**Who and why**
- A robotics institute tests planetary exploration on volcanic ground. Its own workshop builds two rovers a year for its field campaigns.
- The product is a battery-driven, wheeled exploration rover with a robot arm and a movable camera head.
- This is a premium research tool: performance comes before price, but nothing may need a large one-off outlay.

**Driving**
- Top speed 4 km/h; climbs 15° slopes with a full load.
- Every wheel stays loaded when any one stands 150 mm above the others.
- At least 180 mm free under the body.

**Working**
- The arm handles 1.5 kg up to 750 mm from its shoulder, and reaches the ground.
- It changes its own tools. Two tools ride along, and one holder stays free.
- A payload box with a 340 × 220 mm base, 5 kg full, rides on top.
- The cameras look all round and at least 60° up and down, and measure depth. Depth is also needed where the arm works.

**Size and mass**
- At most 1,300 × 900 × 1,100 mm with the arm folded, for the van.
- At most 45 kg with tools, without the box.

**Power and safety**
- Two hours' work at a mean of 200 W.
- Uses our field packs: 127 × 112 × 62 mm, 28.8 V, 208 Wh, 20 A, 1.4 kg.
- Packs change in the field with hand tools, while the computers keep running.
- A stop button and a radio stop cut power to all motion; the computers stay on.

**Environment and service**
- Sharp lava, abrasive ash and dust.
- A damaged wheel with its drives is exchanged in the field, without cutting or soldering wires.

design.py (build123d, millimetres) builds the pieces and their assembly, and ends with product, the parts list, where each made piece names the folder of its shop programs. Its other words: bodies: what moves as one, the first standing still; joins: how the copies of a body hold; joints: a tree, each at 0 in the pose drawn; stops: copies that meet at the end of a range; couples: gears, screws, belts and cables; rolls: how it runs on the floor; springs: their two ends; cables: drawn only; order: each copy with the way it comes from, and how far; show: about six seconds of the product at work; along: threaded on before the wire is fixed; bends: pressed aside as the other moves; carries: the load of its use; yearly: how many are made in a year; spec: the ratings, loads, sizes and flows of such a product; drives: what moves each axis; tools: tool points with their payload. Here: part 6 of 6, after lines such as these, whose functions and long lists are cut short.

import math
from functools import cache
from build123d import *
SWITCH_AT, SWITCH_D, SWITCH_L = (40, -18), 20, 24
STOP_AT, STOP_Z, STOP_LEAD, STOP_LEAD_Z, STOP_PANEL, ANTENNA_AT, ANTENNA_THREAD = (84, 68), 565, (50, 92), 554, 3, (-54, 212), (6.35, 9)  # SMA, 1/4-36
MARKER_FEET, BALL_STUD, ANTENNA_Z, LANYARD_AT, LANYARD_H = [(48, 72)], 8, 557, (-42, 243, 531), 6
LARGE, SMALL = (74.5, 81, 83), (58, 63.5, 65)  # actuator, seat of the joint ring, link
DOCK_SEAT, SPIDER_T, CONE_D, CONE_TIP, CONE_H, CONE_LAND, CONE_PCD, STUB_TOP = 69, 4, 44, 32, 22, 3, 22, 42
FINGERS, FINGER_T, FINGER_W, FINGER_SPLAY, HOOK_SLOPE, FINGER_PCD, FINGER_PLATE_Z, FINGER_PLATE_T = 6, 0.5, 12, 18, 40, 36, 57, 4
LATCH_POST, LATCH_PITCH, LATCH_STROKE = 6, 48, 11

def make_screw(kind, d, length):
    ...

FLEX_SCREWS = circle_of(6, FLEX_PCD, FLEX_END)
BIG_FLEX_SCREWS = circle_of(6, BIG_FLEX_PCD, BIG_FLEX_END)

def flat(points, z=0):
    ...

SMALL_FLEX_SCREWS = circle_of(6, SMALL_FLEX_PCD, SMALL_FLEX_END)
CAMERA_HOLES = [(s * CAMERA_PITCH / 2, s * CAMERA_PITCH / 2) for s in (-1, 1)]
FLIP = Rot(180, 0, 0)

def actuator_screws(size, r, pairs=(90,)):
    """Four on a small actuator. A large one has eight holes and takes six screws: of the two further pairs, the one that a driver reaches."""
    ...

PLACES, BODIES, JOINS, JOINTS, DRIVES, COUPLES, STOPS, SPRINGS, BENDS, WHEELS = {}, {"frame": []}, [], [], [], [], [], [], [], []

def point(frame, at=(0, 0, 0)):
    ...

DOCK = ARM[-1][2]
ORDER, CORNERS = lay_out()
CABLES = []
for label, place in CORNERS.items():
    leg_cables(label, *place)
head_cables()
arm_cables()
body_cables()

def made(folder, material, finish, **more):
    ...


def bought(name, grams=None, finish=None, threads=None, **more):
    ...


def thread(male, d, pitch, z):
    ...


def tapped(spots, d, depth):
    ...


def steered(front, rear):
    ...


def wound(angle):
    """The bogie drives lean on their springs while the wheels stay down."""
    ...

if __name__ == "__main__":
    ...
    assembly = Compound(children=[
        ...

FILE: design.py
        *[place * make_screw("ISO7380", 4, 10) for place in PLACES["Button M4x10"]],  # Button M4x10
        *[place * make_screw("ISO7380", 4, 12) for place in PLACES["Button M4x12"]],  # Button M4x12
        *[place * make_screw("ISO7380", 4, 16) for place in PLACES["Button M4x16"]],  # Button M4x16
        *[place * make_screw("ISO7380", 4, 20) for place in PLACES["Button M4x20"]],  # Button M4x20
        *[place * make_screw("ISO7380", 4, 6) for place in PLACES["Button M4x6"]],  # Button M4x6
        *[place * make_screw("ISO7380", 4, 8) for place in PLACES["Button M4x8"]],  # Button M4x8
        *[place * make_screw("ISO7380", 5, 12) for place in PLACES["Button M5x12"]],  # Button M5x12
        *[place * make_screw("ISO7380", 5, 16) for place in PLACES["Button M5x16"]],  # Button M5x16
        *[place * make_screw("ISO4762", 2.5, 10) for place in PLACES["Screw M2.5x10"]],  # Screw M2.5x10
        *[place * make_screw("ISO4762", 2.5, 12) for place in PLACES["Screw M2.5x12"]],  # Screw M2.5x12
        *[place * make_screw("ISO4762", 2.5, 20) for place in PLACES["Screw M2.5x20"]],  # Screw M2.5x20
        *[place * make_screw("ISO4762", 2.5, 6) for place in PLACES["Screw M2.5x6"]],  # Screw M2.5x6
        *[place * make_screw("ISO4762", 2.5, 8) for place in PLACES["Screw M2.5x8"]],  # Screw M2.5x8
        *[place * make_screw("ISO4762", 2, 10) for place in PLACES["Screw M2x10"]],  # Screw M2x10
        *[place * make_screw("ISO4762", 2, 12) for place in PLACES["Screw M2x12"]],  # Screw M2x12
        *[place * make_screw("ISO4762", 2, 4) for place in PLACES["Screw M2x4"]],  # Screw M2x4
        *[place * make_screw("ISO4762", 2, 6) for place in PLACES["Screw M2x6"]],  # Screw M2x6
        *[place * make_screw("ISO4762", 2, 8) for place in PLACES["Screw M2x8"]],  # Screw M2x8
        *[place * make_screw("ISO4762", 3, 10) for place in PLACES["Screw M3x10"]],  # Screw M3x10
        *[place * make_screw("ISO4762", 3, 12) for place in PLACES["Screw M3x12"]],  # Screw M3x12
        *[place * make_screw("ISO4762", 3, 14) for place in PLACES["Screw M3x14"]],  # Screw M3x14
        *[place * make_screw("ISO4762", 3, 16) for place in PLACES["Screw M3x16"]],  # Screw M3x16
        *[place * make_screw("ISO4762", 3, 20) for place in PLACES["Screw M3x20"]],  # Screw M3x20
        *[place * make_screw("ISO4762", 3, 6) for place in PLACES["Screw M3x6"]],  # Screw M3x6
        *[place * make_screw("ISO4762", 3, 8) for place in PLACES["Screw M3x8"]],  # Screw M3x8
        *[place * make_screw("ISO4762", 4, 10) for place in PLACES["Screw M4x10"]],  # Screw M4x10
        *[place * make_screw("ISO4762", 4, 12) for place in PLACES["Screw M4x12"]],  # Screw M4x12
        *[place * make_screw("ISO4762", 4, 16) for place in PLACES["Screw M4x16"]],  # Screw M4x16
        *[place * make_screw("ISO4762", 4, 20) for place in PLACES["Screw M4x20"]],  # Screw M4x20
        *[place * make_screw("ISO4762", 5, 25) for place in PLACES["Screw M5x25"]],  # Screw M5x25
        *[place * make_screw("ISO10642", 3, 8) for place in PLACES["Sunk M3x8"]],  # Sunk M3x8
        *[place * make_screw("ISO10642", 2, 8) for place in PLACES["Sunk M2x8"]],  # Sunk M2x8
        *[place * make_screw("ISO7045", 2, 4) for place in PLACES["Pan M2x4"]],  # Pan M2x4
        *[place * make_screw("TAPPING", 2.9, 16) for place in PLACES["Tapping 2.9x16"]],  # Tapping 2.9x16
        *[place * make_screw("TAPPING", 2.9, 9.5) for place in PLACES["Tapping 2.9x9.5"]],  # Tapping 2.9x9.5
    ])

product = {
    "name": "Lightweight Rover Unit 2",
    "yearly": 2,
    "pieces": {
        "Motor housing": made("motor_housing", "aluminium 7075-T6", "aluminium"),
        "Wear ring": made("wear_ring", "stainless steel 420", "stainless steel"),
        "End shield": made("end_shield", "aluminium 7075-T6", "aluminium"),
        "Rotor shaft": made("rotor_shaft", "stainless steel 303", "stainless steel"),
        "Clamp ring": made("clamp_ring", "stainless steel 304", "stainless steel"),
        "Bearing spacer": made("bearing_spacer", "aluminium 6061-T6", "aluminium"),
        "Inner spacer": made("inner_spacer", "aluminium 6061-T6", "aluminium"),
        "Output hub": made("output_hub", "aluminium 7075-T6", "nickel"),
        "Output cap": made("output_cap", "aluminium 7075-T6", "nickel"),
        "Encoder board": made("encoder_board", "FR4", "green"),
        "Tread band": made("tread_band", "titanium grade 2", "titanium"),
        "Grouser": made("grouser", "titanium grade 2", "titanium"),
        "Centre strip": made("centre_strip", "titanium grade 2", "titanium"),
        "Spoke": made("spoke", "stainless spring steel 301", "stainless steel"),
        "Fork": made("fork", "aluminium 7075-T6", "nickel"),
        "Axle neck": made("axle_neck", "aluminium 7075-T6", "nickel"),
        "Fork cover": made("fork_cover", "aluminium 5052-H32", "#24407c paint"),
        "Steering cover": made("steering_cover", "PA12", "#4f86c6 plastic"),
        "Steering cap": made("steering_cap", "PA12", "#4f86c6 plastic"),
        "Bogie tip": made("bogie_tip", "aluminium 7075-T6", "aluminium"),
        "Tube socket": made("tube_socket", "aluminium 7075-T6", "aluminium"),
        "Bogie hub": made("bogie_hub", "aluminium 7075-T6", "#55565a paint"),
        "Hub cap": made("hub_cap", "PA12", "#4f86c6 plastic"),
        "Bogie carrier": made("bogie_carrier", "aluminium 7075-T6", "aluminium"),
        "Bogie spacer": made("bogie_spacer", "aluminium 6061-T6", "aluminium"),
        "Bogie motor housing": made("bogie_motor_housing", "aluminium 7075-T6", "aluminium"),
        "Bogie bearing housing": made("bogie_bearing_housing", "aluminium 7075-T6", "aluminium"),
        "Bogie flange": made("bogie_flange", "aluminium 7075-T6", "aluminium"),
        "Spring yoke": made("spring_yoke", "aluminium 7075-T6", "aluminium"),
        "Bogie lever": made("bogie_lever", "aluminium 7075-T6", "aluminium"),
        "Bogie spring": made("bogie_spring", "spring steel", "steel"),
        "Side frame": made("side_frame", "aluminium 6061-T6", "black paint"),
        "Drive plate": made("drive_plate", "aluminium 6061-T6", "aluminium"),
        "Bulkhead": made("bulkhead", "aluminium 6061-T6", "aluminium"),
        "Floor": made("floor", "aluminium 6061-T6", "aluminium"),
        "Deck": made("deck", "aluminium 6061-T6", "black paint"),
        "Arm plate": made("arm_plate", "aluminium 6061-T6", "aluminium"),
        "Electronics tray": made("electronics_tray", "aluminium 5052-H32", "aluminium"),
        "Power board": made("power_board", "FR4", "green"),
        "Battery tray": made("battery_tray", "PA12", "black plastic"),
        "Battery door": made("battery_door", "aluminium 5052-H32", "aluminium"),
        "Side panel": made("side_panel", "PA12", "white paint"),
        "Corner panel": made("corner_panel", "PA12", "white paint"),
        "Mirrored corner panel": made("mirrored_corner_panel", "PA12", "white paint"),
        "Battery pad": made("battery_pad", "foam", "#55565a foam"),
        "Vent filter": made("vent_filter", "foam", "#55565a foam"),
        "Upper nose": made("upper_nose", "PA12", "white paint"),
        "Lower nose": made("lower_nose", "PA12", "white paint"),
        "Nose bridge": made("nose_bridge", "stainless steel 304", "stainless steel"),
        "Lanyard boss": made("lanyard_boss", "aluminium 6061-T6", "aluminium"),
        "Edge strip": made("edge_strip", "aluminium 5052-H32", "black paint"),
        "Radio box": made("radio_box", "aluminium 6061-T6", "aluminium"),
        "Radio lid": made("radio_lid", "aluminium 5052-H32", "#7f8a92 paint"),
        "Box post": made("box_post", "aluminium 6061-T6", "aluminium"),
        "Head motor housing": made("head_motor_housing", "aluminium 7075-T6", "aluminium"),
        "Head end shield": made("head_end_shield", "aluminium 7075-T6", "aluminium"),
        "Head rotor shaft": made("head_rotor_shaft", "stainless steel 303", "stainless steel"),
        "Mast": made("mast", "aluminium 6061-T6", "aluminium"),
        "Neck": made("neck", "aluminium 7075-T6", "nickel"),
        "Yoke base": made("yoke_base", "aluminium 6061-T6", "nickel"),
        "Yoke lid": made("yoke_lid", "aluminium 5052-H32", "aluminium"),
        "Cheek": made("cheek", "aluminium 6061-T6", "nickel"),
        "Cheek cover": made("cheek_cover", "aluminium 5052-H32", "nickel"),
        "Tilt hub": made("tilt_hub", "aluminium 7075-T6", "aluminium"),
        "Tilt pin": made("tilt_pin", "aluminium 7075-T6", "aluminium"),
        "Camera bar": made("camera_bar", "aluminium 6061-T6", "aluminium"),
        "Head back": made("head_back", "PA12", "#d9dadf paint"),
        "Head front": made("head_front", "PA12", "#d9dadf paint"),
        "Visor": made("visor", "PA12", "black plastic"),
        "Marker frame": made("marker_frame", "PA12", "white plastic"),
        "Tag plate": made("tag_plate", "ABS", "white plastic"),
        "Cradle": made("cradle", "aluminium 5052-H32", "#2a2a2c paint"),
        "Cradle end": made("cradle_end", "aluminium 5052-H32", "#2a2a2c paint"),
        "Cradle funnel": made("cradle_funnel", "PA12", "#2a2a2c paint"),
        "Tool rail": made("tool_rail", "aluminium 6063-T6", "black paint"),
        "Cup holder": made("cup_holder", "PA12", "black plastic"),
        "Tool holder": made("tool_holder", "PA12", "black plastic"),
        "Shovel holder": made("shovel_holder", "PA12", "black plastic"),
        "Tool stub": made("tool_stub", "aluminium 6061-T6", "aluminium"),
        "Shovel": made("shovel", "aluminium 5052-H32", "aluminium"),
        "Scraper": made("scraper", "aluminium 5052-H32", "aluminium"),
        "Rear camera housing": made("rear_camera_housing", "PA12", "black plastic"),
        "Rear camera back": made("rear_camera_back", "PA12", "black plastic"),
        "Lens ring": made("lens_ring", "PA12", "#e8391d plastic"),
        "Camera strut": made("camera_strut", "PA12", "black plastic"),
        "Arm base": made("arm_base", "PA12", "#141416 paint"),
        "Base flange": made("base_flange", "aluminium 6061-T6", "#141416 paint"),
        "Arm collar": made("arm_collar", "aluminium 6061-T6", "aluminium"),
        "Shoulder": made("shoulder", "aluminium 6061-T6", "#141416 paint"),
        "Arm knuckle": made("arm_knuckle", "aluminium 6061-T6", "#141416 paint"),
        "Arm tube": bought("carbon fibre oval tube 56 x 36 x 1.5, cut to 270", 88, "#141416 paint", material="carbon fibre"),
        "Forearm": made("forearm", "PA12", "#141416 paint"),
        "Wrist": made("wrist", "PA12", "#141416 paint"),
        "Large link end": made("large_link_end", "aluminium 6061-T6", "#141416 paint"),
        "Small link end": made("small_link_end", "aluminium 6061-T6", "#141416 paint"),
        "Large joint ring": made("large_joint_ring", "PA12", "#cfd2d8 plastic", flexible=True),
        "Base joint ring": made("large_joint_ring", "PA12", "black plastic", flexible=True),
        "Small joint ring": made("small_joint_ring", "PA12", "#cfd2d8 plastic", flexible=True),
        "Dock body": made("dock_body", "aluminium 6061-T6", "aluminium"),
        "Dock mouth": made("dock_mouth", "aluminium 6061-T6", "aluminium"),
        "Dock spider": made("dock_spider", "aluminium 6061-T6", "aluminium"),
        "Dock cone": made("dock_cone", "aluminium 6061-T6", "aluminium"),
        "Finger plate": made("finger_plate", "aluminium 6061-T6", "aluminium"),
        "Dock finger": made("dock_finger", "stainless spring steel 301", "blackened steel", flexible=True),
        "Stator": bought("frameless brushless motor 38 mm, 24 V 5 A, 0.1 Nm, 10000 rpm", 40, "copper"),
        "Rotor": bought("frameless brushless motor 38 mm, 24 V 5 A, 0.1 Nm, 10000 rpm", 16, "steel"),
        "Circular spline": bought("strain wave gear set, size 11, 80:1, 5 Nm", 26, "steel"),
        "Wave generator": bought("strain wave gear set, size 11, 80:1, 5 Nm", 14, "steel"),
        "Flexspline": bought("strain wave gear set, size 11, 80:1, 5 Nm", 11, "steel", tapped(FLEX_SCREWS, 3, 6)),
        "Bogie stator": bought("frameless brushless motor 38 mm, long stack, 24 V 7 A, 0.23 Nm", 68, "copper"),
        "Bogie rotor": bought("frameless brushless motor 38 mm, long stack, 24 V 7 A, 0.23 Nm", 21, "steel"),
        "Bogie circular spline": bought("flat strain wave gear set, size 17, 100:1, 16 Nm", 50, "steel"),
        "Bogie wave generator": bought("flat strain wave gear set, size 17, 100:1, 16 Nm", 32, "steel"),
        "Bogie flexspline": bought("flat strain wave gear set, size 17, 100:1, 16 Nm", 22, "steel", tapped(BIG_FLEX_SCREWS, 4, 5)),
        "Wave washer": bought("wave washer for a 13 mm bearing, 0.9 free, 12 N", 0.1, "steel", material="spring steel"),
        "Preload shim": bought("peelable shim ring 54 x 58 x 0.3", 0.8, "stainless steel"),
        "Steering magnet": bought("ring magnet 53 x 63 x 2, magnetised across", 9, "steel"),
        "Steering sensor": bought("absolute off-axis Hall angle sensor, potted, 8 mm, 5 V", 1, "black plastic"),
        "Roll sensor": bought("absolute magnetic read head, ring 61 mm, 5 V", 5, "black plastic"),
        "Roll magnet": bought("pole ring 44 x 54 for a magnetic read head", 13, "steel"),
        "Buffer pin": bought("ISO2338 10x45"),
        "Buffer": bought("rubber sleeve 14 x 16 for a 10 mm pin, 90 Shore A", 1.5, "black rubber", material="rubber NBR"),
        "Leg pin": bought("ISO2338 4x30"),
        "Spigot pin": bought("ISO2338 4x10"),
        "Hub plug": bought("rubber blanking plug 26 mm", 3, "black rubber", material="rubber EPDM"),
        "Cover grommet": bought("split rubber grommet 10 mm for a 5.5 mm cable", 0.6, "black rubber", material="rubber EPDM"),
        "Axle grommet": bought("split rubber sealing grommet 12 mm, gripping a 5 to 5.5 mm cable, IP67", 2, "black rubber", material="rubber EPDM"),
        "Lead grommet": bought("slide-in rubber grommet for a 4 mm slot and a 1.5 mm lead", 0.2, "black rubber", material="rubber EPDM"),
        "Edge guard": bought("rubber edge guard strip for 4 mm plate, 263 long", 3, "black rubber", material="rubber EPDM"),
        "Leg plug": bought("keyed inline plug and socket 9 mm, sealed, 3 power and 11 signal poles", 7, "black plastic"),
        "Arm plug": bought("keyed inline plug and socket 11 mm, 2 poles, 10 A", 9, "black plastic"),
        "Thin plug": bought("keyed miniature inline plug and socket 5.4 mm", 2, "black plastic"),
        "Motor plug": bought("keyed miniature inline plug and socket 6 mm, 3 poles, 7 A, 15 A peak", 1, "black plastic"),
        "Sensor plug": bought("keyed micro inline plug and socket 3.6 mm, 4 poles", 0.3, "black plastic"),
        "Insert M3": bought("INSERT M3x4"),
        "Shaft seal": bought("rotary shaft seal 50 x 55 x 4", 3, "black rubber", material="rubber NBR"),
        "Encoder magnet": bought("MAGNET 6x2.5"),
        "Cable boot": bought("split cable strain relief boot for 5.5 mm", 2, "black rubber", material="rubber EPDM"),
        "Bogie tube": bought("carbon fibre tube 28 x 25, cut to 262 and cross-drilled", 51, "#1d1d1f paint", material="carbon fibre"),
        "Nut M3": bought("ISO4032 M3"),
        "Hexagon screw M3x10": bought("ISO4017 M3x10"),
        "Cable bush": bought("nylon cable bush for a 12 mm hole", 0.2, "black plastic", material="PA6"),
        "Axle bush": bought("nylon cable bush for a 16 mm hole", 0.4, "black plastic", material="PA6"),
        "Twist sensor": bought("absolute magnetic read head, ring 44 mm, SSI, 5 V", 4, "black plastic"),
        "Twist magnet": bought("pole ring 28 x 36 for a magnetic read head", 7, "steel"),
        "Spring pin": bought("ISO2338 10x20"),
        "Seat pin": bought("ISO2338 10x14"),
        "Stud M5x20": bought("ROD M5x20"),
        "Tread rivet": bought("RIVET 2.5x1.3"),
        "Spoke rivet": bought("RIVET 2.5x5.85"),
        "Cradle rivet": bought("RIVET 2.5x4"),
        "Wall rivet": bought("RIVET 2.5x4.1"),
        "Head stator": bought("frameless brushless motor 25 mm, high-turn winding of 8 ohm, 24 V 0.7 A, 0.03 Nm", 12, "copper"),
        "Head rotor": bought("frameless brushless motor 25 mm, high-turn winding of 8 ohm, 24 V 0.7 A, 0.03 Nm", 4, "steel"),
        "Head circular spline": bought("strain wave gear set, size 8, 100:1, 2.4 Nm, hollow", 12, "steel"),
        "Head wave generator": bought("strain wave gear set, size 8, 100:1, 2.4 Nm, hollow", 7, "steel"),
        "Head flexspline": bought("strain wave gear set, size 8, 100:1, 2.4 Nm, hollow", 6, "steel", tapped(SMALL_FLEX_SCREWS, 2, 5)),
        "Ring encoder": bought("absolute magnetic ring encoder 17 mm with two tracks, 5 V", 2, "green plastic"),
        "Encoder ring": bought("absolute magnetic ring encoder 17 mm with two tracks, 5 V", 0.5, "steel"),
        "Output ring": bought("pole ring 6 x 12 for the second track of a ring encoder", 0.7, "steel"),
        "Head camera": bought("board camera 28 x 28 with lens and a side socket for power over coax, 12 V 2 W", 45, "black plastic"),
        "Rear camera": bought("board camera 28 x 28 with C-mount lens, 12 V 2 W", 70, "#4a4a4c paint", tapped(flat(CAMERA_HOLES, 6), 2, 6)),
        "Main computer": bought("quad-core embedded computer, 12 V 60 W", 1150, "black paint"),
        "Real-time computer": bought("real-time computer with EtherCAT master, two SSI encoder inputs and four analogue inputs, 12 V 12 W", 320, "black paint"),
        "Stereo processor": bought("FPGA stereo processor with camera inputs, 12 V 15 W", 450, "black paint"),
        "Inertial unit": bought("inertial measurement unit, 5 V", 55, "orange paint"),
        "Contactor": bought("DC contactor 48 V 60 A, coil 18 to 36 V, with auxiliary contact", 190, "black plastic"),
        "Converter": bought("DC-DC converter, 18 to 36 V in, 24 V 8 A with enable input, 12 V 16 A and 5 V 3 A out", 380, "aluminium"),
        "Brake resistor": bought("aluminium-clad brake resistor 3.3 ohm, 400 J a stop", 110, "#c9a548 paint"),
        "Servo drive": bought("EtherCAT servo drive, 12 to 48 V, 10 A, 20 A peak, with 12 V 3 W logic supply, two encoder inputs and short-circuit braking", 55, "#c9a548 paint"),
        "Head servo drive": bought("EtherCAT servo drive, 12 to 48 V, 1 A, 2 A peak, with 12 V 3 W logic supply, two encoder inputs and short-circuit braking", 55, "#c9a548 paint"),
        "Battery": bought("lithium-ion battery pack 28.8 V 208 Wh, 20 A, with protection and thermistor", 1400, "#4b5140 plastic"),
        "Board spacer": bought("spacer 6 x 3.2 x 8", 0.2, "white plastic", material="PA6"),
        "Cradle spacer": bought("aluminium spacer 10 x 4.3 x 12", 2, "aluminium"),
        "Fan": bought("fan 50 x 50 x 10, 12 V 1 W", 18, "black plastic"),
        "Radio": bought("wireless LAN radio with radio stop relay, 12 V 8 W", 220, "black paint"),
        "Marker ball": bought("retro-reflective marker ball 25 mm with M4 stud", 6, "#c9c9c6 plastic", thread(True, 4, -0.7, -BALL_STUD)),
        "Stop button": bought("latching emergency stop button 16 mm, 36 V 3 A", 20, "red plastic", thread(True, 16, 1, -10)),
        "Stop button nut": bought("ring nut M16 x 1", 2, "black plastic", thread(False, 16, 1, 3)),
        "Antenna": bought("swivel rod antenna 2.4 GHz with SMA bulkhead socket", 60, "black plastic", thread(True, ANTENNA_THREAD[0], 0.7, -ANTENNA_THREAD[1])),
        "Antenna nut": bought("SMA nut 1/4-36", 0.6, "brass", thread(False, ANTENNA_THREAD[0], 0.7, 2.5)),
        "Main switch": bought("two-pole latching push switch 20 mm, 36 V DC 20 A", 20, "black plastic", thread(True, SWITCH_D, 1, 14)),
        "Main switch nut": bought("ring nut M20 x 1", 3, "black plastic", thread(False, SWITCH_D, 1, 4)),
        "Lead sleeve": bought("silicone rubber sleeve 3.15 x 2.5, 6.5 long", 0.03, "black rubber", material="silicone"),
        "Cable liner": bought("PEEK tube 6 x 5.5, 60.5 long", 0.3, "#c9b48a plastic"),
        "Tube grommet": bought("split rubber grommet 24 mm for two cables", 3, "black rubber", material="rubber EPDM"),
        "Tool magnet": bought("MAGNET 14x3"),
        "Latch spacer": bought("aluminium spacer 6 x 3.2 x 6", 0.3, "aluminium"),
        "Small key pin": bought("taper-nosed locating pin 4 x 13, hardened", 1, "steel"),
        "Large key pin": bought("taper-nosed locating pin 5 x 13, hardened", 2, "steel"),
        "Large actuator case": bought("arm actuator 75 mm, 24 V 1.5 A, 12 Nm, with strain wave gear 136:1, encoder, torque sensor, driver and slip ring", 370, "aluminium", tapped([FLIP * s for s in actuator_screws(LARGE, LARGE[0] / 2, (0, 90))], 3, 7)),
        "Large actuator output": bought("arm actuator 75 mm, 24 V 1.5 A, 12 Nm, with strain wave gear 136:1, encoder, torque sensor, driver and slip ring", 200, "aluminium", tapped(actuator_screws(LARGE, LARGE[0] / 2, (0, 90)), 3, 7)),
        "Small actuator case": bought("arm actuator 58 mm, 24 V 1 A, 3.6 Nm, with strain wave gear 110:1, encoder, torque sensor, driver and slip ring", 230, "aluminium", tapped([FLIP * s for s in actuator_screws(SMALL, SMALL[0] / 2)], 3, 7)),
        "Small actuator output": bought("arm actuator 58 mm, 24 V 1 A, 3.6 Nm, with strain wave gear 110:1, encoder, torque sensor, driver and slip ring", 130, "aluminium", tapped(actuator_screws(SMALL, SMALL[0] / 2), 3, 7)),
        "Latch actuator": bought("captive linear stepper actuator 28 mm, lead screw, 24 V 0.2 A, 100 N, with driver and end switches", 75, "black paint"),
        "Latch rod": bought("captive linear stepper actuator 28 mm, lead screw, 24 V 0.2 A, 100 N, with driver and end switches", 8, "stainless steel", tapped(flat([(0, 0)], FINGER_PLATE_Z), 4, 9)),
        "Bearing 686 inner": bought("BEARING 686"),
        "Bearing 686 outer": bought("BEARING 686"),
        "Bearing 688 inner": bought("BEARING 688"),
        "Bearing 688 outer": bought("BEARING 688"),
        "Bearing 3805 inner": bought("double-row angular contact ball bearing 3805, 25 x 37 x 10", 14, "steel"),
        "Bearing 3805 outer": bought("double-row angular contact ball bearing 3805, 25 x 37 x 10", 20, "steel"),
        "Bearing 6707 inner": bought("thin-section ball bearing 6707, 35 x 44 x 5", 7, "steel"),
        "Bearing 6707 outer": bought("thin-section ball bearing 6707, 35 x 44 x 5", 8, "steel"),
        "Bearing 6809 inner": bought("thin-section ball bearing 6809, 45 x 58 x 7", 17, "steel"),
        "Bearing 6809 outer": bought("thin-section ball bearing 6809, 45 x 58 x 7", 22, "steel"),
        "Button M2.5x4": bought("ISO7380 M2.5x4"),
        "Button M2.5x6": bought("ISO7380 M2.5x6"),
        "Button M2.5x8": bought("ISO7380 M2.5x8"),
        "Button M3x10": bought("ISO7380 M3x10"),
        "Button M3x6": bought("ISO7380 M3x6"),
        "Button M3x8": bought("ISO7380 M3x8"),
        "Button M4x10": bought("ISO7380 M4x10"),
        "Button M4x12": bought("ISO7380 M4x12"),
        "Button M4x16": bought("ISO7380 M4x16"),
        "Button M4x20": bought("ISO7380 M4x20"),
        "Button M4x6": bought("ISO7380 M4x6"),
        "Button M4x8": bought("ISO7380 M4x8"),
        "Button M5x12": bought("ISO7380 M5x12"),
        "Button M5x16": bought("ISO7380 M5x16"),
        "Screw M2.5x10": bought("ISO4762 M2.5x10"),
        "Screw M2.5x12": bought("ISO4762 M2.5x12"),
        "Screw M2.5x20": bought("ISO4762 M2.5x20"),
        "Screw M2.5x6": bought("ISO4762 M2.5x6"),
        "Screw M2.5x8": bought("ISO4762 M2.5x8"),
        "Screw M2x10": bought("ISO4762 M2x10"),
        "Screw M2x12": bought("ISO4762 M2x12"),
        "Screw M2x4": bought("ISO4762 M2x4"),
        "Screw M2x6": bought("ISO4762 M2x6"),
        "Screw M2x8": bought("ISO4762 M2x8"),
        "Screw M3x10": bought("ISO4762 M3x10"),
        "Screw M3x12": bought("ISO4762 M3x12"),
        "Screw M3x14": bought("ISO4762 M3x14"),
        "Screw M3x16": bought("ISO4762 M3x16"),
        "Screw M3x20": bought("ISO4762 M3x20"),
        "Screw M3x6": bought("ISO4762 M3x6"),
        "Screw M3x8": bought("ISO4762 M3x8"),
        "Screw M4x10": bought("ISO4762 M4x10"),
        "Screw M4x12": bought("ISO4762 M4x12"),
        "Screw M4x16": bought("ISO4762 M4x16"),
        "Screw M4x20": bought("ISO4762 M4x20"),
        "Screw M5x25": bought("ISO4762 M5x25"),
        "Sunk M3x8": bought("ISO10642 M3x8"),
        "Sunk M2x8": bought("ISO10642 M2x8"),
        "Pan M2x4": bought("ISO7045 M2x4"),
        "Tapping 2.9x16": bought("TAPPING 2.9x16"),
        "Tapping 2.9x9.5": bought("TAPPING 2.9x9.5"),
    },
    "bodies": BODIES,
    # Machine screws and nuts go in with medium thread-locking compound. Metal is bonded with retaining compound, the carbon tubes with epoxy.
    "joins": JOINS,
    "joints": JOINTS,
    "stops": STOPS,
    "couples": COUPLES,
    "springs": SPRINGS,
    "bends": BENDS,
    # The two bogie drives together hold 32 Nm of roll, 74 Nm briefly; the loaded arm, straight out to one side, asks 30.
    # At 4 km/h the wheels' gears take 7600 rpm, of the 8500 that they allow; their mean speed over a run is kept to 1.8 km/h.
    "drives": DRIVES,
    "rolls": {"along": [0, 1, 0], "wheels": WHEELS},
    "tools": [{"on": "Dock cone-1", "at": point(DOCK, (0, 0, DOCK_SEAT + STUB_TOP)), "payload_kg": 1.5}],  # at the flange of a docked stub
    "carries": [{"on": ["Cradle-1"], "newtons": 50}],
    # Supply. Each cable carries its supply and return cores; the motor cables also carry the encoder's.
    #   28.8 V, 40 A   two packs of 20 A, each through its XT60 plug, 20 A fuse, ideal diode (2.2 mOhm) and shunt (1 mOhm) on the power board, to the bus.
    #   28.8 V, 30 A   motor bus: bus, 30 A fuse, contactor, XT60 plugs and 2.5 mm2 silicone cores to two rows of six servo drives (10 A each, 20 A peak; pan and tilt 1 A, 2 A peak).
    #                  The motors' phases take 5 A, 11 A peak (bogies 7 and 16, pan and tilt 0.7 and 1.7); from the bus four wheels at top speed take 13 A at rated torque and 29 A at peak
    #   35 V, 10 A     braking: above 35 V the power board's chopper switches the brake resistor across the motor bus, 370 W against the wheels' 260
    #   28.8 V, 20 A   bus, fuse, XT60 plug, main switch in the floor, converter (16 A with all its outputs at their rating); switched off, the radio's relay opens the stop loop too
    #   28.8 V, 1 A    stop loop: bus, fuse, stop button, the radio's stop relay, contactor coil with its diode; open, the contactor cuts the motor bus, and its auxiliary contact the converter's 24 V.
    #                  Without their bus the servo drives short their motors' phases, so that the rover stops, and on a slope of 20 degrees creeps at 4 cm/s
    #   24 V, 8 A      converter to the arm's base, beside the main computer's data cable; then flat cables and slip rings to the six actuators, each with its own driver, and to the latch
    #   12 V, 16 A     converter to the three computers, and from these to the radio, the five cameras and the two fans; a lead to the front of each row, and from there in the bus loops,
    #                  for the servo drives' logic. Together 143 W of the 192
    # 5 V, 3 A       converter, to the inertial unit; each servo drive feeds its own encoder and sensor
    # Every limited axis knows its angle at switch-on from an absolute sensor on its output: steering sensor, roll sensor, and the second track of each head encoder.
    # Drives, from the rear: right row: rear wheel, rear steering, pan, front bogie, front steering, front wheel; left row: rear wheel, rear steering, rear bogie, tilt, front steering, front wheel.
    # Wheel and steering motors: the pale cables in the bogie tubes; the steering sensor's cores run in the steering motor's cable to its drive's second encoder input.
    # Bogies: short cables in the spine, motor and roll sensor to the bogie's drive.
    # Pan, tilt and head cameras: three thin cables in the mast; from a plug in the head, and one in the rear housing, a coaxial lead goes to each camera.
    # Inline plugs part each wheel motor, steering motor and steering sensor, the head, the arm and the fans from the harness.
    "cables": CABLES,
    "order": ORDER,
    "show": [
        {"move": {"roll": 400, "pan": 50}, "seconds": 1.5},
        {"move": {**steered(50, -50), "pan": -150, "tilt": -25, **wound(4)}, "seconds": 1.2},
        {"move": {**steered(0, 0), **wound(0), "arm 1": -15, "arm 2": 85, "arm 3": 55, "arm 4": -50, "arm 5": 20, "arm 6": 90}, "seconds": 1.8},
        {"move": {"latch": -LATCH_STROKE}, "seconds": 0.5},
        {"move": {**{f"arm {k}": 0 for k in range(1, 7)}, "pan": 0, "tilt": 0}, "seconds": 1.5},
    ],
    "spec": {"grams": 40000, "volts": 28.8, "watts": 200, "run_hours": 2},
}
